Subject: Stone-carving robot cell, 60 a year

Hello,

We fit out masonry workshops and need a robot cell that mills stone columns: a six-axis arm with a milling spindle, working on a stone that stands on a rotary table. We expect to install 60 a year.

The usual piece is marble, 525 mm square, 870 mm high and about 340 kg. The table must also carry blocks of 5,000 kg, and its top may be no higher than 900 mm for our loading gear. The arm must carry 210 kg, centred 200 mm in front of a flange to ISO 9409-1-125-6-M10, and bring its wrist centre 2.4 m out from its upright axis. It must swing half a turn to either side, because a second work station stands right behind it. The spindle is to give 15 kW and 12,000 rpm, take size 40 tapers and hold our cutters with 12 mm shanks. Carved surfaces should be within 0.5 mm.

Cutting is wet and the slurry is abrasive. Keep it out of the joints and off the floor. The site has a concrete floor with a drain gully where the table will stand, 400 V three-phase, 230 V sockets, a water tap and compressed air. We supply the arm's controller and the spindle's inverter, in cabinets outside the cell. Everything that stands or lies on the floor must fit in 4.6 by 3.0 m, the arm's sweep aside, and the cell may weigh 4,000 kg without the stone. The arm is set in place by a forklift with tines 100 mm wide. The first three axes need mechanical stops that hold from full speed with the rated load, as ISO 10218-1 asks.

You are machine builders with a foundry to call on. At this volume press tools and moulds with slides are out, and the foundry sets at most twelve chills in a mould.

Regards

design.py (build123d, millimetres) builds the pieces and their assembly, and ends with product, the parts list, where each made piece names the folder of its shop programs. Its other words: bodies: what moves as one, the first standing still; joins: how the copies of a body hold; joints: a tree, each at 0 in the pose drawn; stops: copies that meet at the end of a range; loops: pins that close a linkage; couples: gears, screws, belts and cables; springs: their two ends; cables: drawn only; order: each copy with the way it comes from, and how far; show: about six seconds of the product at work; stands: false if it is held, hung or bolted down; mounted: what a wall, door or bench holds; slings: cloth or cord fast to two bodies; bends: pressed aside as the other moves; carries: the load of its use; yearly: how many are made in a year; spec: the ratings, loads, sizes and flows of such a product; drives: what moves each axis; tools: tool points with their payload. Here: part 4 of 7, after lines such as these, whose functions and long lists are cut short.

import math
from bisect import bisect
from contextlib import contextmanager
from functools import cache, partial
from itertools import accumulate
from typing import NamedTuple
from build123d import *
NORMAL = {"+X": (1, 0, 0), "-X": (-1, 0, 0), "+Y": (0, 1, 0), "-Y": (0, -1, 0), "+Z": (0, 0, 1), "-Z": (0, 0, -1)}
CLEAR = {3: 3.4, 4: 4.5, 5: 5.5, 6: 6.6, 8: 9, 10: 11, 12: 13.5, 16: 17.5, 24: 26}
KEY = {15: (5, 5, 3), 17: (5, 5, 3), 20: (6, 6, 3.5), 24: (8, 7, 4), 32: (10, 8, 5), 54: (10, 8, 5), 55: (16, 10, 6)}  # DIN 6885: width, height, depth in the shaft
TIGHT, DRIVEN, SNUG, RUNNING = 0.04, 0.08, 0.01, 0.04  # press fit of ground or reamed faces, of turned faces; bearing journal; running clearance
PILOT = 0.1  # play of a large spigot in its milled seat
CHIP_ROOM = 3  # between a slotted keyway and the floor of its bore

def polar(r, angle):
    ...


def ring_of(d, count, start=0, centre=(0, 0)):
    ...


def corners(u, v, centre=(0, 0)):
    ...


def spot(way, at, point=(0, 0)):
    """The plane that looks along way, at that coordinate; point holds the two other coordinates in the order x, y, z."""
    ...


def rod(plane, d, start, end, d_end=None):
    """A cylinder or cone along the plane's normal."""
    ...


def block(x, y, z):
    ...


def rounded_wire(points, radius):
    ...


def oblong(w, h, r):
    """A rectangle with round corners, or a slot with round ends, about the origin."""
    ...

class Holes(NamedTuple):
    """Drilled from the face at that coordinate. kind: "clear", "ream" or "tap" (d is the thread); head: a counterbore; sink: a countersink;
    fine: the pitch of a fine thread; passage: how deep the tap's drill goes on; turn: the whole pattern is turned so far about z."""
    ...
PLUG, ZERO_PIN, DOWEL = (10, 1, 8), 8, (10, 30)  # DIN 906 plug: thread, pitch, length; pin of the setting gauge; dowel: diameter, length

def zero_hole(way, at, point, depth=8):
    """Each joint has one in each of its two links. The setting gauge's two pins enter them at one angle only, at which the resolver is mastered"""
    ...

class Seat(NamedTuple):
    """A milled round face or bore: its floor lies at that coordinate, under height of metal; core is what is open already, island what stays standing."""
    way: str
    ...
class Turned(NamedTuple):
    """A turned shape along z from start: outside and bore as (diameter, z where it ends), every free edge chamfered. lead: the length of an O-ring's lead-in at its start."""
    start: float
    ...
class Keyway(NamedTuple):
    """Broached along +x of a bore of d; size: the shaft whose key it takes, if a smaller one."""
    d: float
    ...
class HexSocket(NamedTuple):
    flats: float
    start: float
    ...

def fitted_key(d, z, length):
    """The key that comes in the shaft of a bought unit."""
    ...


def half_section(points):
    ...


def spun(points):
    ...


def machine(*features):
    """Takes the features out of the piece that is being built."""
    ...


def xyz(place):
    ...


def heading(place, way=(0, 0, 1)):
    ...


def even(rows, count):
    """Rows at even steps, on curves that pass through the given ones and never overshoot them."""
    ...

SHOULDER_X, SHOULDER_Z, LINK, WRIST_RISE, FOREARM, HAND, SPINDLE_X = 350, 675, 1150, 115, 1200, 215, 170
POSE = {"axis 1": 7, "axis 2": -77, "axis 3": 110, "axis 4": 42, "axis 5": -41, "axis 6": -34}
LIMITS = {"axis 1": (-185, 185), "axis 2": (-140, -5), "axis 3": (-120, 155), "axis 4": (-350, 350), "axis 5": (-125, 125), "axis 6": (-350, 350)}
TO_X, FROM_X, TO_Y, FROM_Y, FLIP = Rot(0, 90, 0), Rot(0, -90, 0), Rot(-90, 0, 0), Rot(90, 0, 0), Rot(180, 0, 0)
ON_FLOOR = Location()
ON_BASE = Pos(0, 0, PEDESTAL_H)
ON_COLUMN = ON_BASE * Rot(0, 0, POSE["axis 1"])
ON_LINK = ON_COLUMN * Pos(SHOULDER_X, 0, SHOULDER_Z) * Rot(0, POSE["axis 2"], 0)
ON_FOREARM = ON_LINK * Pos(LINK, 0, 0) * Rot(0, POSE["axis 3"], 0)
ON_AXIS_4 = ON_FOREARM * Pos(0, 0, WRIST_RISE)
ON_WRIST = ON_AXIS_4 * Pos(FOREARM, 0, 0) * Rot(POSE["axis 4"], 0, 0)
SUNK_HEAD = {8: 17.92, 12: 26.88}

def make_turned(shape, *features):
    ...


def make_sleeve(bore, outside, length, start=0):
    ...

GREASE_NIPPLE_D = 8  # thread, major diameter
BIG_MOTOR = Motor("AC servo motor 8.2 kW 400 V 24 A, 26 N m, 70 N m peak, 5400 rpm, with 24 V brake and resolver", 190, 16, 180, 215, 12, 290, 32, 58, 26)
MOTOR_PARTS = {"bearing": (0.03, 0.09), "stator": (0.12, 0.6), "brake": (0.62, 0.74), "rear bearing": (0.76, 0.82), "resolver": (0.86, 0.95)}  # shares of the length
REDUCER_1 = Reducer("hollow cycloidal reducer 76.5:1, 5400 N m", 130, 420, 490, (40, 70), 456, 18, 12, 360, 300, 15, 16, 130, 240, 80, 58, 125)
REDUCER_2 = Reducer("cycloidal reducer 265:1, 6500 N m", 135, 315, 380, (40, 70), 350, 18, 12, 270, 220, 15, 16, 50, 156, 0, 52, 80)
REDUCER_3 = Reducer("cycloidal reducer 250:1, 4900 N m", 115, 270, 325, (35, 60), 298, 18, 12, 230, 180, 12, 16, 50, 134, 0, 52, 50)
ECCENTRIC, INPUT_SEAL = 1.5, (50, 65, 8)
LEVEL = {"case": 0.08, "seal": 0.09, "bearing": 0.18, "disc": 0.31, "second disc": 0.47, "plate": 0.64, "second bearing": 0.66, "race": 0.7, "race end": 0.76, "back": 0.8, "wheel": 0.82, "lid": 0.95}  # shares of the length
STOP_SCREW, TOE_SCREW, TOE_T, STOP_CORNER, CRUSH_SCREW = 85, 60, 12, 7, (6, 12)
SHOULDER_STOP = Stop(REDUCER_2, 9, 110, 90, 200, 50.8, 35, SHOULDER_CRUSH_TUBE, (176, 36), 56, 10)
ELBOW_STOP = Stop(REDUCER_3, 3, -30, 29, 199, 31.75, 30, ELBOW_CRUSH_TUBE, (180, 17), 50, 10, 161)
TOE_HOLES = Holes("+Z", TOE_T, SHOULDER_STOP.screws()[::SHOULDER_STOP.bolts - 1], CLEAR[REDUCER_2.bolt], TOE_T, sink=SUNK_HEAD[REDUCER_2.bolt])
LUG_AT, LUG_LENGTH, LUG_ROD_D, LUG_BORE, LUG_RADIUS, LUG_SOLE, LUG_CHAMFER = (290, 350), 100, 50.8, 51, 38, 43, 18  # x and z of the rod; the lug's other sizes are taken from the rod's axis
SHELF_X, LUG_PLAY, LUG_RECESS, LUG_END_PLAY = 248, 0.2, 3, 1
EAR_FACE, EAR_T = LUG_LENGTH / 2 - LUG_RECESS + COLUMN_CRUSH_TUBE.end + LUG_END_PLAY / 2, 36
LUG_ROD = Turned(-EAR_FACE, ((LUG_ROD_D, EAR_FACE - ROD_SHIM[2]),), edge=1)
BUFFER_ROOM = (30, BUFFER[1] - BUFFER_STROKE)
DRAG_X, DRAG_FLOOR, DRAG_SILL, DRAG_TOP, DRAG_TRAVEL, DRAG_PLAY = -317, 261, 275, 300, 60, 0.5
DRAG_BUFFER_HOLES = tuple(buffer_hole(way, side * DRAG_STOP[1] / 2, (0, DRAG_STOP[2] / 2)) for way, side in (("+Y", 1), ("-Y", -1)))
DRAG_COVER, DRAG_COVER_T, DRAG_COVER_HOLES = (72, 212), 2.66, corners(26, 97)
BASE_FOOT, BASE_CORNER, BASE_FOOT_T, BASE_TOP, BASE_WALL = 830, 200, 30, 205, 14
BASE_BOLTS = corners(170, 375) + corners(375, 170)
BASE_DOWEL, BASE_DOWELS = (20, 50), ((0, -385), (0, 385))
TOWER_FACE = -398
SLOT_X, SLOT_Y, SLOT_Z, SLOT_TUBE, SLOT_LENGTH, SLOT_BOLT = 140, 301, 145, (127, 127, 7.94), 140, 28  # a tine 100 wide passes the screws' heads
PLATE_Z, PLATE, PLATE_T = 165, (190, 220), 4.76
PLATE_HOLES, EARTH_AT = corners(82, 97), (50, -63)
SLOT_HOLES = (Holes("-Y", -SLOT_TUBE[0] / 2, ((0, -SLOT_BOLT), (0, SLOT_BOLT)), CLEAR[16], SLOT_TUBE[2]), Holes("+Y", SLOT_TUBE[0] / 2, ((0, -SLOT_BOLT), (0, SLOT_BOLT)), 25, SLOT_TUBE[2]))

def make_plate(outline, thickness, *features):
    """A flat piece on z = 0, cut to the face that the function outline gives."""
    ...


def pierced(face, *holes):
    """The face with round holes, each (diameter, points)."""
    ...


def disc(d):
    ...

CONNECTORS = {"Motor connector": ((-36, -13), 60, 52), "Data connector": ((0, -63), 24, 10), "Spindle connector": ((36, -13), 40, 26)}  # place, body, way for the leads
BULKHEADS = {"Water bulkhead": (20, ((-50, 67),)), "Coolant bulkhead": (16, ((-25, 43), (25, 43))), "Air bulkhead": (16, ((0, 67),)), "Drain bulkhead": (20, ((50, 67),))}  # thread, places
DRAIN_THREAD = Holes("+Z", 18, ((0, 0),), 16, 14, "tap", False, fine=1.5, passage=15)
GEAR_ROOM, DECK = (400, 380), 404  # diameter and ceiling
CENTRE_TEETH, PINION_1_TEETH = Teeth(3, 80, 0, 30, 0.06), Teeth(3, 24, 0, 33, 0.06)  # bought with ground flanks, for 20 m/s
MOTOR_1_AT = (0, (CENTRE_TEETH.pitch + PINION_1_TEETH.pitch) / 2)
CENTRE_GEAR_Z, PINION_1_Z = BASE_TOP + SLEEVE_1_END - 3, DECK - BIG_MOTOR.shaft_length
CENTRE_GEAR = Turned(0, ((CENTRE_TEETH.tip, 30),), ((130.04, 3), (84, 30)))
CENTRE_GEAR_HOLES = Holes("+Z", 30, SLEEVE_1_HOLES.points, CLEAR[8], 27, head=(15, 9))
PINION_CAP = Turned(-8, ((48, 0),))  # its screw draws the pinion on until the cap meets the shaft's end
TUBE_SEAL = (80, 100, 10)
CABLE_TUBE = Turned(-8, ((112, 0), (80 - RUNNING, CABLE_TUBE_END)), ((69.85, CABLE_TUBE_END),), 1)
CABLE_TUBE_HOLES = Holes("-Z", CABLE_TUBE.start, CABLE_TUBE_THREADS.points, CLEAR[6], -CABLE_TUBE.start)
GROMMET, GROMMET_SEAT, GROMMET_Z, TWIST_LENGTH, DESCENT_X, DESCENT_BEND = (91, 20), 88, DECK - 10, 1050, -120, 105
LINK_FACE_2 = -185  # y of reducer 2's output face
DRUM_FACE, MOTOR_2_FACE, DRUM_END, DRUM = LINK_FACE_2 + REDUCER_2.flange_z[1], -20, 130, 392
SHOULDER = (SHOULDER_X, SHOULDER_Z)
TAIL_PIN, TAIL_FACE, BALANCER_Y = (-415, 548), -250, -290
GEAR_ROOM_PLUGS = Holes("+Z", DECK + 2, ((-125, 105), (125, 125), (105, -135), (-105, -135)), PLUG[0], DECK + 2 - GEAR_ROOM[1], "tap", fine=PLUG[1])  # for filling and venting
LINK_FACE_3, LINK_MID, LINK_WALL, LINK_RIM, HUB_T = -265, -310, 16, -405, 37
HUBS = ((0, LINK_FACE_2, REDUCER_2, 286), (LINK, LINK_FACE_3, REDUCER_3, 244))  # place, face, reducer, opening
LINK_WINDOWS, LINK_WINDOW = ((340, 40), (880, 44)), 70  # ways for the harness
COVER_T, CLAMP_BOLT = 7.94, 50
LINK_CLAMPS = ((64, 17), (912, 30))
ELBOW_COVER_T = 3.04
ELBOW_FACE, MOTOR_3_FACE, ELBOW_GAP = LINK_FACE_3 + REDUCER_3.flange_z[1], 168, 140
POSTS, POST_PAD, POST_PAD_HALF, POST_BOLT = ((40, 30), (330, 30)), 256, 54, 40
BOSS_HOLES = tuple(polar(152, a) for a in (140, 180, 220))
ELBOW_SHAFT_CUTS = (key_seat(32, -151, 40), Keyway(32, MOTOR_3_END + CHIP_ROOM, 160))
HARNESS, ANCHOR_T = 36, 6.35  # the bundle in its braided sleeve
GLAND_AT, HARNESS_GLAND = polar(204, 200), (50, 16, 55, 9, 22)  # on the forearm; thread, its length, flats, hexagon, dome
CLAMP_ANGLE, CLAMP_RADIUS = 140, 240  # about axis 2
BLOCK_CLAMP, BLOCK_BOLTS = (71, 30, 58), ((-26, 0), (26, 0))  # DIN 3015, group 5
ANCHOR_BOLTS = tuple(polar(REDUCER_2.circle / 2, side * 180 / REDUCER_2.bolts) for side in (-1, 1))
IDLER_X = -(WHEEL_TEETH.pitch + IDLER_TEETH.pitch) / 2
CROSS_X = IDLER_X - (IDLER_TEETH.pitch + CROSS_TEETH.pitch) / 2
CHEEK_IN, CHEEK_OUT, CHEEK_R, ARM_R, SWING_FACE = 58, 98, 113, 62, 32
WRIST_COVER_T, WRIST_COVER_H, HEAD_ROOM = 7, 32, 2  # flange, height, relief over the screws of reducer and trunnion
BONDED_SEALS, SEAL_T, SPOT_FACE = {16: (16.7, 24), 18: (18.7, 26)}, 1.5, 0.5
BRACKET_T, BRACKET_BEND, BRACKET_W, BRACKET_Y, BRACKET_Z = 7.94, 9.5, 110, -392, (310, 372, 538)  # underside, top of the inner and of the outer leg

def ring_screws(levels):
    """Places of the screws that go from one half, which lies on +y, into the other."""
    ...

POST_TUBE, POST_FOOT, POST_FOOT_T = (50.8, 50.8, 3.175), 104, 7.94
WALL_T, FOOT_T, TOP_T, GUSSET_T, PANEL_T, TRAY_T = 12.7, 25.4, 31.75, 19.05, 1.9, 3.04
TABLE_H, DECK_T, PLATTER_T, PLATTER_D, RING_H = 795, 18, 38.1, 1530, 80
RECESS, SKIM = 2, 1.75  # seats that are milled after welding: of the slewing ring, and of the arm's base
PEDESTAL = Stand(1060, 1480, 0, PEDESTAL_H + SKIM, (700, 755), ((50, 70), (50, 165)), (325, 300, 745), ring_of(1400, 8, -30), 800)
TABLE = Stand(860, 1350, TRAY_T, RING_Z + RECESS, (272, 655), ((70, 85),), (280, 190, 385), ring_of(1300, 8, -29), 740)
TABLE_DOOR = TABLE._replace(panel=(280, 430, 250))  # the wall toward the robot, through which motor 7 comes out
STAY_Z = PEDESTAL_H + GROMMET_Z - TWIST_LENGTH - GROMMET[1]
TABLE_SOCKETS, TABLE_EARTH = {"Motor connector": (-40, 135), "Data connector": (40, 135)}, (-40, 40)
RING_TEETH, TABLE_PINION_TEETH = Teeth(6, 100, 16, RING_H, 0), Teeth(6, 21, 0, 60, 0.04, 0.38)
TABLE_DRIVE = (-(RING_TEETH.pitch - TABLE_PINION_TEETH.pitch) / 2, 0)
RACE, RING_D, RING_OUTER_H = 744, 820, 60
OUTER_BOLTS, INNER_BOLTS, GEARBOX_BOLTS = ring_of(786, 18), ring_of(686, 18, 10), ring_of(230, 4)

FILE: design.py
RING_THREADS = Holes("+Z", RING_H, INNER_BOLTS, 12, 26, "tap", False)
GEARBOX_L, GEARBOX_SPIGOT, GEARBOX_FLANGE, GEARBOX_END = 210, 100, (260, 18), -94
GEARBOX_RACE = (62, 160, 172)  # the bearing that locates its input: diameter, from, to
GEARBOX_THREADS = Holes("+Z", GEARBOX_L, BIG_MOTOR.bolts, 12, 18, "tap", False)
PINION_WEB, OUTPUT_THREAD = 48, Holes("-Z", GEARBOX_END, ((0, 0),), 12, 28, "tap", False)
TABLE_PINION = Turned(0, ((TABLE_PINION_TEETH.tip, 60),), ((55 - TIGHT, PINION_WEB), (0, 60)), 1)  # its screw draws it on until its web meets the shaft's end
TABLE_PINION_KEYWAY, TABLE_PINION_SINK = Keyway(55, 0, PINION_WEB - CHIP_ROOM), Holes("+Z", TABLE_PINION.end, ((0, 0),), CLEAR[12], TABLE_PINION.end - PINION_WEB, sink=SUNK_HEAD[12])
THROW, BUSH_D, BUSH_FLANGE = 0.5, 116, (150, 6)
BUSH_AT = (TABLE_DRIVE[0], -THROW)
BUSH = Turned(0, ((BUSH_D - PILOT, TOP_T - BUSH_FLANGE[1]), (BUSH_FLANGE[0], TOP_T)), ((GEARBOX_SPIGOT - 4, TOP_T),))
BUSH_CUTS = (Seat("+Z", 0, (0, THROW), GEARBOX_SPIGOT, TOP_T, GEARBOX_SPIGOT - 4), Holes("+Z", TOP_T, ring_of(134, 12, 15), 6, BUSH_FLANGE[1]))  # for a pin spanner
BUSH_BOLTS = tuple((BUSH_AT[0] + u, BUSH_AT[1] + v) for u, v in (polar(83, a) for a in (-45, 45)))  # their wide washers clamp its flange
ZERO_RADIUS = 460
# Two grease lines come from the nipples over the door. One ends in the raceway, the other in a pipe that stands 2 from the ring's teeth
# beside the mesh, and lays three beads on them while the table turns. The teeth are seen through a hole over the front window.
GREASE_PIPE = Turned(-16, ((20 + DRIVEN, 0), (24, 72)))
GREASE_BORE = Holes("-Z", GREASE_PIPE.start, ((0, 0),), 10, 82, through=False)
GREASE_ANGLE, GREASE_FITTING = 145, (GREASE_NIPPLE_D, 6, 12, 5, 12, 4)  # thread, its length, flats, hexagon, cap nut, bore
GREASE_PIPE_AT = polar(RING_TEETH.pitch / 2 - 0.8 * RING_TEETH.module - 2 - GREASE_PIPE.outside[1][0] / 2, GREASE_ANGLE)
GREASE_OUTLETS = Holes("+X", GREASE_PIPE.outside[1][0] / 2, ((0, 26), (0, 43), (0, 60)), 2.5, 8)
GREASE_PIPE_SEAT = (Holes("+Z", TOP_T, (GREASE_PIPE_AT,), 20, 1 - GREASE_PIPE.start, "ream", False),
                    Holes("+Z", TOP_T + GREASE_PIPE.start, (GREASE_PIPE_AT,), GREASE_NIPPLE_D, TOP_T + GREASE_PIPE.start, "tap", fine=1))
RACE_PORT = Holes("-Z", 0, (polar(RACE / 2 + 13, 210),), GREASE_NIPPLE_D, 8, "tap", False, fine=1, passage=40)
SIGHT_HOLE = (100, [(270, 0)])
TABLE_TOP_BOLTING = Holes("+Z", TOP_T, ring_of(660, 6, 30), 13.5, TOP_T)  # clamping holes, which drain the room inside the ring
TABLE_TOP_CUTS = (
    Seat("+Z", TOP_T - RECESS, (0, 0), RING_D + PILOT, RECESS, island=RACE - 10),
    Seat("+Z", TOP_T - BUSH_FLANGE[1], BUSH_AT, BUSH_FLANGE[0] + 1, BUSH_FLANGE[1], BUSH_D - 8),
    Seat("+Z", 0, BUSH_AT, BUSH_D, TOP_T - BUSH_FLANGE[1], BUSH_D - 8),
    Holes("+Z", TOP_T - RECESS, OUTER_BOLTS, 12, TOP_T - RECESS, "tap"),
    Holes("+Z", TOP_T, tuple((TABLE_DRIVE[0] + u, v) for u, v in GEARBOX_BOLTS), 12, TOP_T, "tap"),
    Holes("+Z", TOP_T, BUSH_BOLTS, 8, 18, "tap", False),
    Holes("+Z", TOP_T, ((0, -ZERO_RADIUS),), ZERO_PIN, TOP_T, "ream"),
    Holes("+Z", TOP_T - RECESS, RACE_PORT.points, 22, TOP_T - RECESS),
)
SLOT_PITCH, SLOT_W = 187, 20
DRUM_D, DRUM_H, DRUM_T = 1050, 184, 2.66
# Four jaws stand on the platter in the deck's slots. Their screws press a bar against two sides of the stone's foot.
STONE_FOOT, STONE_BAR, STONE_BAR_T, STONE_SCREW = 524, (450, 50), 15.88, (12, 80)
JAW_X, JAW_FOOT, JAW_BOLTS, JAW_HEAD, JAW_SCREW_Z = 290, 26, (85, 135), (45, 68), 48  # from the table's axis; height and screws of the foot; length and height of the head; the heights are over the platter
JAW_CUTS = (Holes("+Y", JAW_FOOT, tuple((x, GUSSET_T / 2) for x in JAW_BOLTS), CLEAR[10], JAW_FOOT), Holes("+X", JAW_HEAD[0], ((JAW_SCREW_Z, GUSSET_T / 2),), STONE_SCREW[0], JAW_HEAD[0], "tap"))
JAW_THREADS = Holes("+Z", PLATTER_T, tuple(p for x in range(275, 526, 50) for p in corners(x, SLOT_PITCH)), 10, 25, "tap", False)  # for pieces 250 to 740 wide


def strip_holes(k):
    y = (k + 0.5) * SLOT_PITCH
    reach = round(math.sqrt((PLATTER_D / 2 - 60) ** 2 - y * y), -1)
    return Holes("+Z", DECK_T, tuple((x, y) for x in (-reach, 0, reach)), CLEAR[8], DECK_T, sink=SUNK_HEAD[8])


PLATTER_BOLTING = Holes("+Z", PLATTER_T, ring_of(1160, 4, 45), 9, PLATTER_T)  # clamping holes, outside the drum and under the deck
PLATTER_CUTS = (
    Seat("-Z", RECESS, (0, 0), RACE + PILOT, RECESS, island=RING_TEETH.pitch - 14),
    Holes("+Z", PLATTER_T, INNER_BOLTS, CLEAR[12], PLATTER_T - RECESS, sink=SUNK_HEAD[12]),
    Holes("+Z", PLATTER_T, tuple((x, side * y) for k in range(4) for x, y in strip_holes(k).points for side in (1, -1)), 8, 16, "tap", False),
    zero_hole("-Z", 0, (0, -ZERO_RADIUS), 12),
    JAW_THREADS,
)


def table_top_outline():
    return pierced(disc(970), (BUSH_D - 8, [BUSH_AT]), SIGHT_HOLE)


def make_table_top():
    return make_plate(table_top_outline, TOP_T, TABLE_TOP_BOLTING, *TABLE_TOP_CUTS, *GREASE_PIPE_SEAT)


def make_eccentric_bush():
    return make_turned(BUSH, *BUSH_CUTS)


def make_grease_pipe():
    return make_turned(GREASE_PIPE, GREASE_BORE, GREASE_OUTLETS)


def make_ring_outer():
    return make_turned(Turned(0, ((RING_D, RING_OUTER_H),), ((RACE + 1, 26), (RACE + 24, 50), (RACE + 1, RING_OUTER_H)), 1), Holes("+Z", RING_OUTER_H, OUTER_BOLTS, CLEAR[12], RING_OUTER_H), RACE_PORT)


@cache
def make_ring_inner():
    """With its teeth and its row of balls."""
    with BuildPart() as ring:
        extrude(Pos(0, 0, RING_TEETH.start) * Face(Wire.make_circle(RACE / 2), [RING_TEETH.face(1.25, 0.8).outer_wire()]), RING_H - RING_TEETH.start, dir=(0, 0, 1))
        with Locations((0, 0, 38)):
            Torus(RACE / 2, 11.9)
        machine(RING_THREADS)
    return ring.part


@cache
def make_gearbox_case():
    d, start, end = GEARBOX_RACE
    with BuildPart() as case:
        revolve(Turned(-15, ((GEARBOX_SPIGOT - RUNNING, 0), GEARBOX_FLANGE, (190, GEARBOX_L - 26)), edge=1).face(), Axis.Z)
        extrude(spot("+Z", GEARBOX_L - 27) * oblong(BIG_MOTOR.square, BIG_MOTOR.square, 15), 27, dir=(0, 0, 1))
        revolve(Turned(-15, ((56, 34), (160, 135), (52, start - 0.05), (d + 0.1, end + 0.05), (52, GEARBOX_L - 5), (BIG_MOTOR.spigot, GEARBOX_L)), edge=0).face(), Axis.Z, mode=Mode.SUBTRACT)
        machine(GEARBOX_THREADS, Holes("-Z", 0, GEARBOX_BOLTS, 14, GEARBOX_FLANGE[1]))
    return case.part


@cache
def make_gearbox_output():
    """Shaft and planet carrier."""
    with BuildPart() as output:
        revolve(Turned(GEARBOX_END, ((55, 35), (158, 134)), ((0, 80), (51, 134))).face(), Axis.Z)
        add(fitted_key(55, GEARBOX_END + 24, 40))
        machine(OUTPUT_THREAD)
    return output.part


def make_gearbox_input():
    d, start, end = GEARBOX_RACE
    return make_turned(Turned(82, ((50, start), (d, end), (50, GEARBOX_L - 6)), ((0, 150), (32 + RUNNING, GEARBOX_L - 6))), Keyway(32, 150, GEARBOX_L - 6))


def make_table_pinion():
    return make_turned(TABLE_PINION, TABLE_PINION_TEETH, TABLE_PINION_KEYWAY, TABLE_PINION_SINK)


def platter_outline():
    """Closed, so that the slurry runs off its rim, outside the drum."""
    return disc(PLATTER_D)


def make_platter():
    return make_plate(platter_outline, PLATTER_T, PLATTER_BOLTING, *PLATTER_CUTS)


@cache
def make_drum():
    return make_turned(Turned(0, ((DRUM_D, DRUM_H),), ((DRUM_D - 2 * DRUM_T, DRUM_H),), 0))


def strip_outline(k):
    low, high = k * SLOT_PITCH + SLOT_W / 2, (k + 1) * SLOT_PITCH - SLOT_W / 2 if k < 3 else PLATTER_D
    return (disc(PLATTER_D) & Face(Wire.make_polygon(corners(PLATTER_D, (high - low) / 2, (0, (high + low) / 2))))).face()


@cache
def make_deck_strip(k):
    with BuildPart() as strip:
        extrude(strip_outline(k), DECK_T, dir=(0, 0, 1))
        machine(strip_holes(k))
    return strip.part


def stone_jaw_outline():
    """Seen from the side, the stone at -x."""
    length, height = JAW_HEAD
    end = JAW_BOLTS[-1] + 15
    return Face(rounded_wire([(0, 0), (end, 0), (end, JAW_FOOT), (length, JAW_FOOT), (length, height), (0, height)], 4))


def make_stone_jaw():
    return make_plate(stone_jaw_outline, GUSSET_T, *JAW_CUTS)


def stone_bar_outline():
    return oblong(*STONE_BAR, 3)


def make_stone_bar():
    return make_plate(stone_bar_outline, STONE_BAR_T)


@cache
def make_stone_screw():
    """Its blunt point bites into the bar."""
    d, length = STONE_SCREW
    with BuildPart() as screw:
        revolve(half_section([(0, -length), (1.5, -length), (d / 2, 4.5 - length), (d / 2, -1), (d / 2 - 1, 0), (0, 0)]), Axis.Z)
        machine(HexSocket(6, -8, 0))
    return screw.part


# ---------------------------------------------------------------- tray, stone, chiller and bucket

TRAY, TRAY_AT, TRAY_H, TRAY_WALL = 2130, (2050, 40), 200, 40
TRAY_PROFILE = ((0, 0), (0, TRAY_H - TRAY_T), (-TRAY_WALL, TRAY_H - TRAY_T), *(p for z in (150, 100, 50) for p in ((-TRAY_WALL, z + 6), (8 - TRAY_WALL, z + 4), (8 - TRAY_WALL, z - 4), (-TRAY_WALL, z - 6))), (-TRAY_WALL, 0))
TRAY_CELLS = tuple(corners(12, 46, (-16, z)) for z in (50, 147))
CHILLER, CHILLER_AT, CHILLER_TURN, CHILLER_Z = (440, 344, 494), (450, -1030), 18, 110
BUCKET_AT, BUCKET = (2660, -815), (270, 340, 317)


def tray_floor_outline():
    return pierced(Face(Wire.make_polygon(corners(TRAY / 2 + 10, TRAY / 4 + 5))), (60, [(0, 90 - TRAY / 4)]))  # drains to the floor's gully, one under motor 7


def make_tray_floor():
    return make_plate(tray_floor_outline, TRAY_T)


@cache
def make_tray_wall():
    """Along x, its outer face on y = 0, mitred."""
    with BuildPart() as wall:
        extrude(spot("+X", -TRAY / 2) * Face(Wire.make_polygon(TRAY_PROFILE), [Wire.make_polygon(cell) for cell in TRAY_CELLS]), TRAY, dir=(1, 0, 0))
        for side in (1, -1):
            split(bisect_by=Plane((side * TRAY / 2, 0, 0), z_dir=(side, -1, 0)), keep=Keep.BOTTOM)
    return wall.part

@cache
def make_stone():
    with BuildPart() as stone:
        levels = ((524, 0), (524, 55), (474, 56), (474, 375), (384, 402), (384, 408), (404, 418), (404, 432), (374, 446), (374, 458))
        add(Solid.make_loft([Pos(0, 0, z) * Wire.make_polygon(corners(w / 2, w / 2)) for w, z in levels], ruled=True))
        revolve(Turned(458, ((346, 490), (334, 872)), edge=3).face(), Axis.Z)
        add([Pos(x, y, 0) * spun([(0, 492), (18, 500), (27, 520), (27, 880), (0, 880)]) for x, y in ring_of(362, 12, 4)], mode=Mode.SUBTRACT)
    return stone.part


@cache
def make_chiller():
    w, d, h = CHILLER
    with BuildPart() as chiller:
        extrude(Pos(0, 0, CHILLER_Z) * oblong(w, d, 8), h, dir=(0, 0, 1))
        add(block((30 - w / 2, w / 2 - 30), (-d / 2, 1.5 - d / 2), (CHILLER_Z + 20, CHILLER_Z + h - 16)), mode=Mode.SUBTRACT)
        slots = [(max(x, -164), min(x + 50, 164), CHILLER_Z + 62 + 14 * row) for row in range(21) for x in range(-164 - 29 * (row % 2), 160, 58)]
        add([block((a, b), (-d / 2, 8 - d / 2), (z, z + 6)) for a, b, z in slots], mode=Mode.SUBTRACT)
        add([block((x - 20, x + 20), (-d / 2, 8 - d / 2), (CHILLER_Z + h - 72, CHILLER_Z + h - 48)) for x in (-155, 155)], mode=Mode.SUBTRACT)
        add([block((x - 4, x + 14), (1 - d / 2, 8 - d / 2), (CHILLER_Z + h - 69, CHILLER_Z + h - 51)) for x in (-155, 145)])
        extrude(spot("+Z", CHILLER_Z + h - 15) * Face(oblong(w + 2, d + 2, 8).outer_wire(), [oblong(w - 2, d - 2, 7).outer_wire()]), 1.5, dir=(0, 0, 1), mode=Mode.SUBTRACT)
        add([rod(spot("+X", w / 2, (y, CHILLER_Z + z)), 8, 0, 2) for y in (22 - d / 2, d / 2 - 22) for z in (12, h - 7)])
        add(block((w / 2 - 12, w / 2), (-40, 40), (CHILLER_Z + h - 130, CHILLER_Z + h - 95)), mode=Mode.SUBTRACT)
        for x, y in corners(w / 2 - 50, d / 2 - 45):
            add([rod(spot("+X", x, (y, 40)), 80, -14, 14), block((x - 20, x + 20), (y - 22, y + 22), (36, CHILLER_Z))])
        add(block((-60, 80), (4 - d / 2, 60 - d / 2), (CHILLER_Z - 50, CHILLER_Z)))
    return chiller.part


@cache
def make_chiller_fan():
    """The fan in its wire guard."""
    with BuildPart() as fan:
        revolve(Turned(0, tuple((d, 6 * k + 6) for k, d in enumerate((280, 270) * 4 + (280,))), ((262, 54),)).face(), Axis.Z)
        add([Pos(0, 0, 50) * make_sleeve(d - 8, d, 4) for d in (130, 170, 210, 245)] + [rod(Plane.XY, 90, 8, 60)])
        add([Rot(0, 0, 45 * k) * block((-136, 136), (-2.5, 2.5), (49, 53)) for k in range(4)])
        add([Rot(0, 0, 90 * k + 45) * leg for k in range(4) for leg in (block((134, 146), (-5, 5), (49, 53)), block((141, 146), (-5, 5), (0, 53)), block((141, 166), (-5, 5), (0, 4)))])
    return fan.part


@cache
def make_bucket():
    low, high, h = BUCKET[0] / 2, BUCKET[1] / 2, BUCKET[2]
    with BuildPart() as bucket:
        revolve(half_section([(0, 0), (low, 0), (high - 2, h - 4), (high + 6, h - 4), (high + 6, h - 16), (high + 9, h - 16), (high + 9, h), (high - 4, h), (low - 2.5, 3), (0, 3)]), Axis.Z)
        ears = [Vector(side * (high + 9), 0, h - 28) for side in (-1, 1)]
        add([block(sorted((0.94 * ear.X, 1.03 * ear.X)), (-14, 14), (h - 44, h - 2)) for ear in ears])
        bail = Edge.make_three_point_arc(ears[0], (0, -high + 4, h - 130), ears[1])
        sweep(Face(Wire.make_circle(2.5, Plane(bail @ 0, z_dir=bail % 0))), bail)
    return bucket.part


PUMP_TOP = 300


@cache
def make_pump():
    with BuildPart() as pump:
        revolve(Turned(0, ((150, 70), (118, 255), (100, PUMP_TOP)), edge=12).face(), Axis.Z)
        extrude(spot("+Y", -9, (0, 320)) * Face(oblong(84, 90, 24).outer_wire(), [oblong(54, 60, 12).outer_wire()]), 18, dir=(0, 1, 0))
        add(rod(spot("+Z", 40, (0, -66)), 28, 0, 70))
    return pump.part


VALVE_Z, WATER_COUPLING = BUCKET[2] - 40, (30, 70)


@cache
def make_float_valve():
    """About the bucket's axis, its clip over the rim at +x. It tops the bucket up as fast as the pump draws"""
    rim, top = BUCKET[1] / 2, BUCKET[2]
    with BuildPart() as valve:
        clip = ((-24, 4), (13, 4), (13, -20), (10, -20), (8.4, -16), (9, -16), (9, 0), (-5.2, 0), (-5.2, -4), (-24, -4))
        extrude(Pos(rim, -15, top) * half_section(clip), 30, dir=(0, 1, 0))
        add([rod(spot("+Z", 0, (rim - 34, 0)), 32, VALVE_Z, top + 24), rod(spot("+Z", 0, (rim - 52, 0)), 64, VALVE_Z - 70, VALVE_Z)])
    return valve.part


def make_water_coupling():
    """Lying on the floor, to the shop's tap"""
    d, length = WATER_COUPLING
    return make_turned(Turned(0, ((d - 8, 20), (d, length)), ((13, length),)))


PLUG_SIZE = (110, 56, 50)


@cache
def make_mains_plug():
    """Lying on the floor, its cord to +x"""
    with BuildPart() as plug:
        extrude(Pos(-PLUG_SIZE[0] / 2, 0) * oblong(*PLUG_SIZE[:2], 12), PLUG_SIZE[2], dir=(0, 0, 1))
        add([rod(spot("-X", -PLUG_SIZE[0], (y, PLUG_SIZE[2] / 2)), 4.8, -2, 19) for y in (-9.5, 9.5)])
    return plug.part


# ---------------------------------------------------------------- the suit, in five sections that overlap at the joints

CLOTH = 2
SLEEVE_ROWS = ((-250, -262, 232, -428, -179, 4), (-40, -268, 232, -428, -179, 4), (110, -202, 228, -428, -179, 4), (280, -113, 200, -422, -182, 3.6), (450, -70, 174, -414, -198, 3.4), (610, -60, 164, -408, -198, 3.5), (720, -72, 164, -408, -180, 3.8), (850, -110, 170, -412, -172, 4),
               (1000, -204, 200, -424, -172, 4.2), (1150, -232, 214, -424, -172, 4.4), (1372, -232, 214, -426, -172, 4.4))  # as the link's rows
SLEEVE_TAPER, SLEEVE_SEAMS = 0.22, (170, 515, 890)
HOOD_ROWS = ((-335, -20, 262, -112, 112, 4), (-312, -62, 296, -146, 146, 5), (-200, -135, 300, -152, 152, 5), (-60, -195, 305, -154, 158, 5), (110, -280, 296, -154, 156, 4.5), (285, -305, 288, -154, 148, 3.6), (420, -195, 284, -152, 140, 3.2),
             (550, -50, 276, -140, 136, 2.6), (660, -30, 264, -138, 138, 2.2), (786, -20, 250, -135, 135, 2))  # x, z, z, y, y
SOCK_ROWS = (  # share of the wrist's bend, x, half width, half height, squareness, height of the folds
    (0, -422, 127, 127, 2, 0), (0, -404, 127, 127, 2, 0), (0, -372, 129, 129, 2, 6), (0, -335, 128, 128, 2, 10), (0, -295, 124, 104, 2.4, 12), (0, -255, 134, 82, 3.2, 10), (0, -205, 135, 78, 4, 8),
    (0, -160, 136, 78, 4.4, 2), (0, -150, 143, 85, 4.4, 1), (0, -140, 136, 81, 4.4, 2),  # the cuff's welt
    (0, -100, 136, 92, 4.4, 7), (0, -55, 136, 116, 4.2, 5), (0.12, -10, 137, 127, 4.2, 4), (0.35, 30, 137, 128, 4.2, 4), (0.6, 64, 136, 122, 4.2, 4), (0.85, 88, 131, 104, 3.8, 4), (1, 106, 118, 78, 3, 2),
)
SKIRT_TOP = ((-110, -452, 388), (40, -450, 392), (190, -448, 500), (340, -448, 534), (480, -448, 534), (575, -448, 500), (604, -436, 384), (596, -340, 380), (560, -210, 380))
SKIRT_HEM = ((-85, -480, 290), (60, -494, 70), (190, -486, 30), (325, -500, -10), (460, -490, -140), (560, -450, -186), (612, -385, -182), (612, -310, -170), (585, -225, -60))


def fold(turn, along, count):
    """Height of the folds, 0 to 1, at that share of the way round."""
    a = 2 * math.pi * turn
    return (1 + math.sin(count * a + 2.2 * math.sin(3 * a + along) + 1.3 * along)) / 2 * (0.65 + 0.35 * math.sin(5 * a - 1.7 * along))


def cloth(grid, closed, flip=False):
    """A creased sheet whose inner side runs through the rows of points."""
    rows, count = len(grid), len(grid[0])
    near = (lambda k: k % count) if closed else (lambda k: min(max(k, 0), count - 1))
    across = lambda i, k: (grid[i][near(k + 1)] - grid[i][near(k - 1)]).cross(grid[min(i + 1, rows - 1)][k] - grid[max(i - 1, 0)][k]).normalized()
    sides = [{(i, k): grid[i][k] + across(i, k) * lift for i in range(rows) for k in range(count)} for lift in (0, -CLOTH if flip else CLOTH)]
    cells = [((i, k), (i, near(k + 1)), (i + 1, near(k + 1)), (i + 1, k)) for i in range(rows - 1) for k in range(count - (not closed))]
    edges = {pair for cell in cells for pair in zip(cell, cell[1:] + cell[:1])}
    quads = [[side[p] for p in cell] for side in sides for cell in cells] + [[sides[0][a], sides[0][b], sides[1][b], sides[1][a]] for a, b in sorted(edges) if (b, a) not in edges]
    sheet = Solid(Shell([Face(Wire.make_polygon(t)) for a, b, c, d in quads for t in ((a, b, c), (a, c, d))]))
    return sheet if sheet.volume > 0 else Solid(sheet.wrapped.Reversed())


def gathered(row, along, height, count, points=56, flat=0):
    """Points round the section of a row, with folds of that height; flat takes them off its +z side."""
    x, y0, y1, z0, z1, n = row[:6]
    fine = [Vector(x, (y0 + y1) / 2 + (y1 - y0) / 2 * math.copysign(abs(c) ** (2 / n), c), (z0 + z1) / 2 + (z1 - z0) / 2 * math.copysign(abs(s) ** (2 / n), s)) for c, s in (polar(1, 90 + k / 2) for k in range(721))]
    run, out = [0, *accumulate((b - a).length for a, b in zip(fine, fine[1:]))], []
    for k in range(points):
        i = bisect(run, s := run[-1] * k / points) - 1
        way = (fine[i + 1] - fine[i]).normalized()
        normal = Vector(0, way.Z, -way.Y)
        calm = 1 - flat * (normal.Z ** 2 if normal.Z > 0 else 0.45 * normal.Z ** 2)
        out.append(fine[i] + way * (s - run[i]) + normal * (height * calm * fold(k / points, along, count)))
    return out


def seamed(rows, seams):
    """Each row with the share of its folds that it keeps: the row nearest each seam is gathered in flat."""
    at = [min(range(len(rows)), key=lambda k: abs(rows[k][0] - x)) for x in seams]
    beside = lambda k, side: ([0.85 * u + 0.15 * v for u, v in zip(rows[k], rows[k + side])], 1)
    return [pair for k, row in enumerate(rows) for pair in ((beside(k, -1), (row, 0), beside(k, 1)) if k in at else [(row, 1)])]


@cache
def make_link_sleeve():
    def cap(row, centre, reach):
        y, z = (row[1] + row[2]) / 2, (row[3] + row[4]) / 2
        return [(centre + reach * s, *(y + (v - y) * math.sqrt(1 - s * s) for v in row[1:3]), *(z + (v - z) * (1 - s ** 4.6) ** (1 / 4.6) for v in row[3:5]), row[5] - 1.4 * s ** 3) for s in (0.995, 0.97, 0.92, 0.84, 0.72, 0.56, 0.37)]

    def drawn_in(p):
        """Only the elbow's inner side, where the harness turns, has the full width."""
        share = 1 - SLEEVE_TAPER * min(max((p.X - 780) / 200, 0), 1) * min(max((-235 - p.Z) / 110, 0), 1)
        return Vector(min(p.X, LINK + (p.X - LINK) * share), p.Y * (share if p.Y < 0 else (1 + share) / 2), p.Z)

    rows = cap(SLEEVE_ROWS[0], 0, SLEEVE_ROWS[0][0]) + even(SLEEVE_ROWS[1:-1], 17) + cap(SLEEVE_ROWS[-1], LINK, SLEEVE_ROWS[-1][0] - LINK)[::-1]
    grid = [[drawn_in(p) for p in gathered(r, r[0] / 330, 18 * share * min(1, (r[2] - r[1]) / 250) ** 2, 13, flat=1)] for r, share in seamed(rows, SLEEVE_SEAMS)]
    with BuildPart() as sleeve:
        add(cloth(grid, True))
        add(block((LINK - 40, LINK + 40), (-20, 20), (-438, LINK_RIM - ELBOW_COVER_T)))  # hook-and-loop pad
        add([rod(spot("+Z", -215, (x, 0)), d, 0, 60) for x, d in ((0, 420), (LINK, 480))] + [rod(spot("+Z", -215, LINK_WINDOWS[0]), LINK_WINDOW + 20, 0, 60)], clean=False, mode=Mode.SUBTRACT)
        add([block((x - 24, x + 24), (y - 70, y + 70), (-460, -385)) for x, y in LINK_CLAMPS] + [block((-270, 130), (-320, -90), (BALANCER_Y - 22, BALANCER_Y + 22))], clean=False, mode=Mode.SUBTRACT)
    return sleeve.part


@cache
def make_forearm_hood():
    x, z0, z1, y0, y1, n = HOOD_ROWS[0]
    rows = [(x - 8, 100, 140, -16, 16, 2), (x - 6, 50, 190, -60, 60, 3), *HOOD_ROWS[:2], *even(HOOD_ROWS[2:], 15)]
    rows.insert(4, [(a + b) / 2 for a, b in zip(*HOOD_ROWS[1:3])])
    grid = [[Plane.XZ.from_local_coords(p) for p in gathered((r[0], r[1], r[2], -r[4], -r[3], r[5]), r[0] / 150, 12 * min(1, (r[2] - r[1]) / 300) ** 2, 13)] for r in rows]
    with BuildPart() as hood:
        add(cloth(grid, True))
        add(block((POSTS[0][0] - 26, POSTS[0][0] + 26), (POSTS[0][1] - 50, POSTS[0][1] - 38), (POST_PAD + POST_FOOT_T, 316)))  # hook-and-loop pad
        add([rod(spot("-Y", -100), 342, 0, 120), rod(spot("+Y", 100), 320, 0, 120), rod(spot("-Y", -100, GLAND_AT), 130, 0, 120)], clean=False, mode=Mode.SUBTRACT)
        add([block((x - 29, x + 29), (y - 29, y + 29), (265, 340)) for x, y in POSTS], clean=False, mode=Mode.SUBTRACT)
    return hood.part


@cache
def make_wrist_sock():
    """About the wrist centre. It turns with the wrist, under the hood's end, and is gathered behind the swing housing's barrel."""
    bend = lambda share: Rot(0, share * POSE["axis 5"], 0)
    grid = [[(bend(share) * Pos(p)).position for p in gathered((x, -y, y, -z, z, n), x / 130, height, 13)] for share, x, y, z, n, height in SOCK_ROWS]
    with BuildPart() as sock:
        add(cloth(grid, True))
        add(block((IDLER_X - 20, IDLER_X + 20), (CHEEK_OUT + WRIST_COVER_H, 146), (-12, 12)), clean=False)  # hook-and-loop pad
        add([bend(1) * strap for strap in (block((100, 134), (-122, 122), (-8, 8)) - block((99, 122), (-112, 112), (-9, 9)) - rod(spot("+X", 0), 190, 100, 140)).solids()], clean=False)
    return sock.part


@cache
def make_skirt():
    top, hem = (Edge.make_spline([Vector(p) for p in points], parameters=list(range(9))) for points in (SKIRT_TOP, SKIRT_HEM))
    grid = []
    for i in range(6):
        row = []
        for k in range(57):
            a, b = (Vector(edge.geom_adaptor().Value(k / 7)) for edge in (top, hem))
            p = a + (b - a) * (i / 5)
            row.append(p + Vector(max(p.X - 430, 0), -150 * min(1, -(p.Y + 200) / 250), 0).normalized() * ((10 + 6 * i) * fold(k / 56, i / 4, 9)))
        grid.append(row)
    with BuildPart() as skirt:
        add(cloth(grid, False, True))
        add(block((-70, -20), (-476, BRACKET_Y), (350, 354)))  # strap to the bracket
    return skirt.part


@cache
def make_shoulder_hood():
    grid = []
    for i, y in enumerate((-168, -130, -90, -45, -2)):
        path = [polar(DRUM / 2 + 6 + 10 * fold(k / 30, i / 1.5, 5), 112 - 5 * k) for k in range(29)]
        path += [(path[-1][0] - 9 * k + 7 * math.sin(k + i), path[-1][1] - 28 * k) for k in range(1, 9)]
        grid.append([Vector(SHOULDER_X + u, y, SHOULDER_Z + v) for u, v in path])
    with BuildPart() as hood:
        add(cloth(grid, False))
        add(block((SHOULDER_X - 25, SHOULDER_X + 25), (-140, -120), (SHOULDER_Z + 180, SHOULDER_Z + 214)) - rod(spot("+Y", -200, SHOULDER), REDUCER_2.flange, 0, 100))  # hook-and-loop pad
    return hood.part


# ---------------------------------------------------------------- where each copy lies, on which body, and how it gets there

PLACES, BODIES, JOINS, JOINTS, COUPLES, ORDER = {}, {"floor": []}, [], [], [], []
OPEN = [ORDER]
UP, DOWN, AHEAD, BEHIND, LEFT, RIGHT = (NORMAL[way] for way in ("+Z", "-Z", "+X", "-X", "+Y", "-Y"))
SCREW_NAMES = {"ISO4762": "Screw", "ISO7380": "Button screw", "ISO10642": "Sunk screw", "ISO4017": "Bolt", "DIN7984": "Low screw"}
SCREWS = {}


def copy(name, body, place):
    PLACES.setdefault(name, []).append(place)
    BODIES.setdefault(body, []).append(last(name))
    return last(name)


def last(name):
    return f"{name}-{len(PLACES[name])}"


def step(copies, place, way=UP, travel=60, **more):
    """way: where they come from, in the frame of place."""
    OPEN[-1].append({"put": copies, "from": heading(place, way), "travel": travel, **more})


def join(how, one, *others):
    JOINS.extend([one, other, how] for other in others)


def put(name, body, place, way=UP, travel=60, **joins):
    """One copy in a step of its own; joins: how it is joined, and to which copies."""
    new = copy(name, body, place)
    step([new], place, way, travel)
    for how, others in joins.items():
        join(how, new, *([others] if isinstance(others, str) else others))
    return new


def tie_on(name, body, place, *to):
    OPEN[-1].append({"put": [copy(name, body, place)], "in_place": "tied"})
    join("glue", last(name), *to)  # straps and self-adhesive hook-and-loop pads, so that the suit comes off


@contextmanager
def group(name, place, way=UP, travel=200, **more):
    """What is put inside it is built aside, and comes in as one."""
    OPEN.append([])
    yield
    steps = OPEN.pop()
    OPEN[-1].append({"group": name, "steps": steps})
    step(["@" + name], place, way, travel, **more)


# Every shaft leaves its gear room through a lip seal, which bears the 0.2 bar that warming brings.
# Reducer screws are class 12.9. Every screw on a moving link has threadlocker, which also seals it, and the faces
# round the gear rooms have flange sealant; neither is drawn, nor is the oil that fills those rooms to two thirds
def screws(d, length, body, place, points, standard="ISO4762", turn=Location(), more=1, sideways=False):
    """Screws with their heads on the plane z = 0 of place; turn=FLIP if they come from below it."""
    name = f"{SCREW_NAMES[standard]} M{d}x{length}"
    SCREWS[name] = f"{standard} M{d}x{length}"
    if sideways:
        from_the_side(name, body, place, points, length + more)
    else:
        step([copy(name, body, place * Pos(p) * turn) for p in points], place * turn, UP, length + more)


def from_the_side(name, body, place, points, lift):
    """Copies that are brought in from outside their circle, under what overhangs them, and then lowered."""
    for p in points:
        OPEN[-1].append({"put": [copy(name, body, place * Pos(p))], "path": [heading(place, (0, 0, lift)), heading(place, Vector(p).normalized() * 300)]})


def up(place, z):
    return place * Pos(0, 0, z)


def bearing(size, place, inner, outer, shaft, housing, way=DOWN, travel=60):
    """inner, outer: the bodies of its rings."""
    rings = [copy(f"Bearing {size} inner ring", inner, place), copy(f"Bearing {size} outer ring", outer, place)]
    step(rings, place, way, travel)
    join("press", rings[0], *filter(None, [shaft]))
    join("press", rings[1], housing)  # light; shoulders and retainers take the thrust


def key(place, body, seat, size):
    """The parallel key in that seat of a shaft."""
    return put(f"Key {KEY[size][0]}x{KEY[size][1]}x{seat.h}", body, place * Pos(seat.at, *seat.centre), AHEAD, 12)


def plugs(body, place, *ports):
    """A plug in each of those holes, flush with its face."""
    for holes in ports:
        step([copy("Grease plug", body, place * mouth) for mouth in holes.places()], place * holes.places()[0], travel=12)


def dowels(body, place, points, into):
    """Each stands in the plane z = 0 of place, with its lower half pressed into that copy. The last is a diamond pin, set toward the first or, if alone, toward the spigot."""
    *first, last = points
    for p in first:
        put("Dowel", body, place * Pos(*p, -DOWEL[1] / 2), travel=DOWEL[1], press=into)
    way = Vector(last) - Vector(*first)
    put("Diamond pin", body, place * Pos(*last, -DOWEL[1] / 2) * Rot(0, 0, math.degrees(math.atan2(way.Y, way.X))), travel=DOWEL[1], press=into)


def split_ring(name, body, place, levels):
    halves = (place, place * Rot(0, 0, 180))
    for half in halves:
        put(name, body, half, LEFT)
    for half in halves:
        step([copy("Tapping screw", body, half * screw) for screw in ring_screws(levels)], half, LEFT)


def hinge(name, on, moves, place, way=UP, **more):
    JOINTS.append({"name": name, "type": "hinge", "on": on, "moves": moves, "at": xyz(place), "axis": heading(place, way), **more})


def main_axis(name, on, moves, place, way):
    """With the bare arm's range; with spindle and conduit on, the cell's program keeps to a part of it."""
    hinge(name, on, moves, place, way, range=[limit - POSE[name] for limit in LIMITS[name]])


def geared(body, on, place, drive, ratio, between, unit=False):
    """A shaft on a hinge of its own name that follows the joint drive."""
    hinge(body, on, body, place)
    COUPLES.append({"follows": body, "drive": drive, "ratio": ratio, "between": list(between), **({"unit": True} if unit else {})})


def mesh(follower, driver):
    return -driver.count / follower.count


MOTORS = {}


def motor(axis, size, body, place, plugs, phase=0):
    """plugs: how far the case is turned; phase: how far the rotor is. Gives the rotor."""
    kind = "Big motor" if size is BIG_MOTOR else "Wrist motor"
    case = place * Rot(0, 0, plugs)
    parts = [copy(f"{kind} {part}", body, case) for part in ("case", *MOTOR_PARTS)] + [copy(f"{kind} rotor", f"rotor {axis}", place * Rot(0, 0, phase))]
    step(parts, place)
    MOTORS[axis] = {"by": [last(f"{kind} stator"), parts[-1]], "case": case, "size": size}
    return parts[-1]


def motor_screws(size, body, place):
    screws(size.bolt, 30 if size is BIG_MOTOR else 25, body, up(place, size.plate), size.bolts)


def reducer(axis, r, case, carrier, shaft, way=UP, travel=60):
    """case, carrier, shaft: each a body and its place."""
    name, at = f"Reducer {axis}", carrier[1]
    parts = [copy(f"{name} case", *case), copy(f"{name} carrier", *carrier), copy(f"{name} input", *shaft), copy(f"{name} seal", case[0], up(case[1], r.z(LEVEL["seal"])))]
    parts += [copy(f"{name} bearing", case[0], up(case[1], r.z(LEVEL[level]))) for level in ("bearing", "second bearing")]
    parts += [copy(f"{name} disc", carrier[0], at * Pos(side * ECCENTRIC, 0, r.z(LEVEL[level]))) for level, side in (("disc", 1), ("second disc", -1))]
    parts += [copy(f"{name} crank", carrier[0], at * Pos(p)) for p in ring_of(r.cranks, 3)]
    if r.closed:
        parts.append(copy(f"{name} input seal", case[0], up(case[1], r.length + INPUT_SEAL[2]) * FLIP))
    step(parts, case[1], way, travel)
    if r.closed:
        plugs(*carrier, r.ports)
    return parts[:3]


def buffers(body, place, holes):
    for hole in holes:
        put("Stop buffer", body, place * hole.places(-BUFFER_ROOM[1])[0], travel=30)


def end_stop(name, tube, stop, body, flange):
    """On the plane z = 0 of flange, from below."""
    place = flange * Rot(0, 0, stop.middle) * FLIP
    put(name, body, place, travel=80)
    screws(stop.reducer.bolt, STOP_SCREW, body, up(place, stop.seat), stop.holes.points)
    if not stop.step:
        screws(stop.reducer.bolt, TOE_SCREW, body, up(place, TOE_T), TOE_HOLES.points, "ISO10642")
    for hole in stop.tube_holes:
        seat = place * hole.places()[0]
        put(tube, body, seat, travel=50)
        screws(*CRUSH_SCREW, body, up(seat, stop.tube.bore[0][1]), [(0, 0)], more=stop.tube.end)


SOCKETS = {}


def put_sockets(plate, place, thickness, sockets, earth, bulkheads=()):
    with group(plate.lower(), place, travel=40):
        put(plate, "floor", place)
        for name, p in sockets.items():
            SOCKETS[plate, name] = place * Pos(*p, thickness - PLATE_T)
            put(name, "floor", SOCKETS[plate, name])
            put(f"{name} nut", "floor", place * Pos(p), DOWN)
        SOCKETS[plate, "earth"] = place * Pos(earth)
        screws(8, 16, "floor", up(place, thickness), [earth])
        put("Earth nut", "floor", place * Pos(earth) * FLIP)
        for name, (d, points) in bulkheads:
            for p in points:
                put(name, "floor", place * Pos(*p, thickness))
                put(f"Bulkhead nut M{d}", "floor", place * Pos(p) * FLIP)


def wall_place(stand, k):
    return Rot(0, 0, 45 * k) * spot("+X", stand.flats / 2 - WALL_T, (0, stand.low)).location


def weld_stand(stand, name, place, top, top_place):
    foot = put(f"{name} foot", "floor", up(place, stand.floor))
    faces = [place * wall_place(stand, k) for k in range(8)]
    door = faces[4] if stand is TABLE else None
    walls = [put(f"{name} wall" if k % 2 else f"{name} door wall" if face is door else f"{name} window wall", "floor", face, weld=foot) for k, face in enumerate(faces)]
    for k in range(8):
        put(f"{name} gusset", "floor", place * Rot(0, 0, 22.5 + 45 * k) * Pos(stand.corner, GUSSET_T / 2, stand.low) * FROM_Y, AHEAD, weld=[foot, walls[k], walls[(k + 1) % 8]])
    if stand is PEDESTAL:
        put("Cable stay", "floor", up(place, STAY_Z) * Rot(0, 0, 45), travel=stand.top - STAY_Z, weld=walls[1::4])
    put(top, "floor", up(top_place, stand.top - TOP_T), weld=walls)
    for face in faces[::2]:
        wall = TABLE_DOOR if face is door else stand
        panel = face * Pos(0, wall.panel[2] - wall.low, WALL_T)
        if face is door:
            put_sockets("Table socket cover", panel, PANEL_T, TABLE_SOCKETS, TABLE_EARTH)
        else:
            put(f"{name} cover", "floor", panel)
        screws(6, 12, "floor", up(panel, PANEL_T), wall.panel_holes(), "ISO7380")


ON_GROMMETS = {"top": Pos(DESCENT_X, 0, PEDESTAL.top) * Rot(0, 180, 0), "stay": Pos(0, 0, STAY_Z), "column": up(ON_COLUMN, GROMMET_Z)}  # the cables run along each one's z


def build_pedestal():
    weld_stand(PEDESTAL, "Pedestal", ON_FLOOR, "Pedestal top", ON_FLOOR)
    put("Harness grommet", "floor", ON_GROMMETS["stay"], travel=PEDESTAL.top - STAY_Z, press="Cable stay-1")
    put("Harness grommet", "floor", ON_GROMMETS["top"], DOWN, 30, press="Pedestal top-1")
    step([copy("Anchor", "floor", Pos(p)) for p in PEDESTAL.anchors], ON_FLOOR)
    for name, p in zip(("Base dowel", "Base diamond pin"), BASE_DOWELS):
        put(name, "floor", ON_BASE * Pos(*p, -BASE_DOWEL[1] / 2) * Rot(0, 0, 90), press="Pedestal top-1")


ON_CONNECTORS = ON_BASE * spot("-X", TOWER_FACE, (0, PLATE_Z)).location

def build_axis_1():
    r, still, turning = REDUCER_1, up(ON_BASE, BASE_TOP), up(ON_COLUMN, BASE_TOP)
    with group("base and column", ON_BASE):
        column = put("Column", "column", ON_COLUMN)
        step([copy("Grease plug", "column", ON_COLUMN * place) for place in GEAR_ROOM_PLUGS.places(-6)], ON_COLUMN, travel=16)
        put("Cable tube seal", "column", up(ON_COLUMN, GEAR_ROOM[1] + TUBE_SEAL[2]) * FLIP, UP, 130, press=column)
        with group("reducer 1", turning, DOWN):
            case, _, sleeve = reducer(1, r, ("column", turning), ("floor", still), ("centre gear", turning))
            put("Cable tube", "floor", still, DOWN, 220)
            screws(6, 16, "floor", up(still, CABLE_TUBE.start), CABLE_TUBE_HOLES.points, turn=FLIP)
            put("Drain nipple", "floor", still * r.ports.places()[0], travel=20)
            gear = put("Centre gear", "centre gear", up(ON_COLUMN, CENTRE_GEAR_Z), travel=80)
            screws(8, 30, "centre gear", up(ON_COLUMN, CENTRE_GEAR_Z + CENTRE_GEAR.end - CENTRE_GEAR_HOLES.head[1]), CENTRE_GEAR_HOLES.points)
        screws(12, 50, "column", up(turning, r.flange_z[0]), r.case_holes, turn=FLIP)
        with group("base", ON_BASE, DOWN, 60):
            base = put("Base", "floor", ON_BASE)
            dowels("floor", still, r.dowel(), base)
        screws(16, 60, "floor", up(still, -HUB_T), r.out_holes, turn=FLIP)
    from_the_side("Washer M24", "floor", up(ON_BASE, BASE_FOOT_T), BASE_BOLTS, 10)
    screws(24, 65, "floor", up(ON_BASE, BASE_FOOT_T + 4), BASE_BOLTS, "ISO4017", sideways=True)
    for turn in (0, 180):
        for x in (-SLOT_X, SLOT_X):
            slot = ON_BASE * Rot(0, 0, turn) * Pos(x, SLOT_Y + SLOT_TUBE[0] / 2, SLOT_Z)
            put("Fork slot", "floor", slot, LEFT)
            screws(16, 30, "floor", slot * spot("+Y", SLOT_TUBE[2] - SLOT_TUBE[0] / 2).location, SLOT_HOLES[0].points, "DIN7984")
    put_sockets("Connector plate", ON_CONNECTORS, PLATE_T, {name: p for name, (p, *_) in CONNECTORS.items()}, EARTH_AT, BULKHEADS.items())
    screws(6, 12, "floor", up(ON_CONNECTORS, PLATE_T), PLATE_HOLES, "ISO7380")
    outlet = up(PLACES["Drain bulkhead"][0], DRAIN_THREAD.at)
    put("Bonded seal M16", "floor", outlet, travel=10)
    put("Drain plug", "floor", up(outlet, SEAL_T), travel=20)

    pocket, cover = ON_BASE * Pos(DRAG_X, 0, DRAG_FLOOR), ON_BASE * Pos(DRAG_X, 0, DRAG_TOP)
    with group("drag stop", pocket, travel=50):
        put("Drag stop", "drag stop", pocket)
        buffers("drag stop", pocket, DRAG_BUFFER_HOLES)
    put("Drag stop cover", "floor", cover, travel=20)
    screws(6, 12, "floor", up(cover, DRAG_COVER_T), DRAG_COVER_HOLES, "ISO7380")
    middle = ON_COLUMN * Pos(LUG_AT[0], 0, LUG_AT[1])
    with group("stop lug", middle, AHEAD, 100):
        put("Lug rod", "column", middle * FROM_Y)
        put("Stop lug", "column", up(middle * FROM_Y, -LUG_LENGTH / 2), travel=EAR_FACE + LUG_LENGTH)
        for side in (TO_Y, FROM_Y):
            put("Column crush tube", "column", up(middle * side, LUG_LENGTH / 2 - LUG_RECESS), travel=EAR_FACE)
    step([copy("Rod shim", "column", up(middle * FROM_Y, LUG_ROD.end))], middle, AHEAD, 100)
    for side in (TO_Y, FROM_Y):
        screws(24, 65, "column", up(middle * side, EAR_FACE + EAR_T), [(0, 0)], "ISO4017")
    OPEN[-1].append({"put": [copy("Harness grommet", "column", ON_GROMMETS["column"])], "path": [heading(ON_COLUMN, (0, 0, 30)), heading(ON_COLUMN, (0, -200, 0))]})
    join("press", last("Harness grommet"), column)

    deck, phase = ON_COLUMN * Pos(*MOTOR_1_AT, DECK), 180 / PINION_1_TEETH.count
    with group("motor 1", deck, travel=80):
        rotor = motor(1, BIG_MOTOR, "column", deck, 180, phase)
        pinion = put("Pinion 1", "rotor 1", up(deck, PINION_1_Z - DECK) * Rot(0, 0, phase), DOWN, press=rotor)
        put("Pinion cap", "rotor 1", up(deck, PINION_1_Z - DECK), DOWN)
        screws(12, 30, "rotor 1", up(deck, PINION_1_Z + PINION_CAP.start - DECK), [(0, 0)], "ISO10642", FLIP)
    motor_screws(BIG_MOTOR, "column", deck)
    main_axis("axis 1", "floor", "column", ON_COLUMN, UP)
    JOINTS.append({"name": "drag stop", "type": "slide", "on": "floor", "moves": "drag stop", "at": xyz(pocket), "axis": heading(pocket, LEFT), "range": [-DRAG_TRAVEL, DRAG_TRAVEL]})
    geared("centre gear", "column", turning, "axis 1", -76.5, (sleeve, case), True)
    geared("rotor 1", "column", deck, "centre gear", mesh(PINION_1_TEETH, CENTRE_TEETH), (pinion, gear))


LINK_FRAME = ON_LINK * TO_Y
ON_BLOCK_CLAMP = ON_COLUMN * Pos(SHOULDER_X, LINK_FACE_2 + REDUCER_2.flange_z[0], SHOULDER_Z) * TO_Y * Rot(0, 0, -CLAMP_ANGLE) * Pos(CLAMP_RADIUS, 0, 0)
ON_ELBOW_ANCHOR = ON_FOREARM * Pos(0, ANCHOR_T - ELBOW_GAP, 0) * FROM_Y


def build_axes_2_and_3():
    r, drum = REDUCER_2, ON_COLUMN * Pos(SHOULDER_X, 0, SHOULDER_Z) * TO_Y
    face, hub = up(drum, LINK_FACE_2), up(LINK_FRAME, LINK_FACE_2)
    _, carrier, gear = reducer(2, r, ("column", face), ("link arm", hub), ("rotor 2", face), DOWN, 120)
    anchor = up(face, r.flange_z[0] - ANCHOR_T) * Rot(0, 0, -CLAMP_ANGLE)
    screws(12, 50, "column", up(face, r.flange_z[0]), [p for p in SHOULDER_STOP.other_screws if math.dist(p, polar(r.circle / 2, -CLAMP_ANGLE)) > 40], turn=FLIP)
    put("Shoulder anchor", "column", anchor, DOWN)
    screws(12, 55, "column", anchor, ANCHOR_BOLTS, turn=FLIP)
    end_stop("Shoulder stop", "Shoulder crush tube", SHOULDER_STOP, "column", up(face, r.flange_z[0]))
    put("Block clamp", "column", ON_BLOCK_CLAMP)
    screws(6, 65, "column", up(ON_BLOCK_CLAMP, BLOCK_CLAMP[2]), BLOCK_BOLTS)
    with group("motor 2", drum):
        motor(2, BIG_MOTOR, "column", up(drum, MOTOR_2_FACE), 180)  # its keyed shaft slides into the reducer's input
    motor_screws(BIG_MOTOR, "column", up(drum, MOTOR_2_FACE))
    with group("link arm", LINK_FRAME, DOWN, 60):
        link = put("Link arm", "link arm", LINK_FRAME)
        for x, z, unit, _ in HUBS:
            dowels("link arm", LINK_FRAME * Pos(x, 0, z), unit.dowel(), link)
        for p, z in zip(LINK_WINDOWS, (-231, -268)):
            put("Cable bush", "link arm", LINK_FRAME * Pos(*p, z), press=link)
    screws(16, 60, "link arm", up(hub, -HUB_T), r.out_holes, turn=FLIP)
    main_axis("axis 2", "column", "link arm", ON_LINK, LEFT)
    geared("rotor 2", "column", face, "axis 2", 265, (gear, carrier), True)

    r, elbow = REDUCER_3, ON_FOREARM * TO_Y
    face, hub = up(elbow, LINK_FACE_3), LINK_FRAME * Pos(LINK, 0, LINK_FACE_3)
    with group("forearm", elbow, travel=60):
        put("Forearm", "forearm", ON_FOREARM)
        case, _, gear = reducer(3, r, ("forearm", face), ("link arm", hub), ("rotor 3", face), DOWN, 120)
        screws(12, 55, "forearm", up(face, r.flange_z[0]), ELBOW_STOP.other_screws, turn=FLIP)
        end_stop("Elbow stop", "Elbow crush tube", ELBOW_STOP, "forearm", up(face, r.flange_z[0]))
        with group("elbow anchor", ON_ELBOW_ANCHOR, BEHIND, 100):
            put("Elbow anchor", "forearm", ON_ELBOW_ANCHOR)
            put("Harness gland", "forearm", ON_ELBOW_ANCHOR * Pos(GLAND_AT) * FLIP)
            put("Harness gland nut", "forearm", ON_ELBOW_ANCHOR * Pos(*GLAND_AT, ANCHOR_T))
        screws(10, 25, "forearm", ON_ELBOW_ANCHOR, BOSS_HOLES[1:], turn=FLIP)
    screws(16, 60, "link arm", up(hub, -HUB_T), r.out_holes, turn=FLIP)
    with group("motor 3", elbow, travel=380):
        rotor = motor(3, BIG_MOTOR, "forearm", up(elbow, MOTOR_3_FACE), 180)
        put("Elbow shaft", "rotor 3", elbow, DOWN, press=rotor)
        key(elbow, "rotor 3", ELBOW_SHAFT_CUTS[0], 32)
    motor_screws(BIG_MOTOR, "forearm", up(elbow, MOTOR_3_FACE))
    main_axis("axis 3", "link arm", "forearm", ON_FOREARM, LEFT)
    geared("rotor 3", "forearm", face, "axis 3", -250, (gear, case), True)

    for name, (x, _, _, opening), thickness, length in (("Shoulder cover", HUBS[0], COVER_T, 16), ("Elbow cover", HUBS[1], ELBOW_COVER_T, 12)):
        cover = LINK_FRAME * Pos(x, 0, LINK_RIM - thickness)
        put(name, "link arm", cover, DOWN)
        screws(6, length, "link arm", cover, ring_of(opening + 24, 6, 30), "ISO7380", FLIP)


ALONG_FOREARM = ON_AXIS_4 * TO_X
ALONG_WRIST = ALONG_FOREARM * Rot(0, 0, POSE["axis 4"])
APEX = up(ALONG_WRIST, FOREARM + CROSS_X) * FLIP
CHEEKS = {5: ON_WRIST * TO_Y, 6: ON_WRIST * FROM_Y}
BEVEL_SIZE, NOSE_PHASE = {5: "large", 6: "small"}, -POSE["axis 5"]


def bevel(size, body, place, shaft, way=DOWN):
    return put(f"{size.capitalize()} bevel", body, place, way, press=shaft)
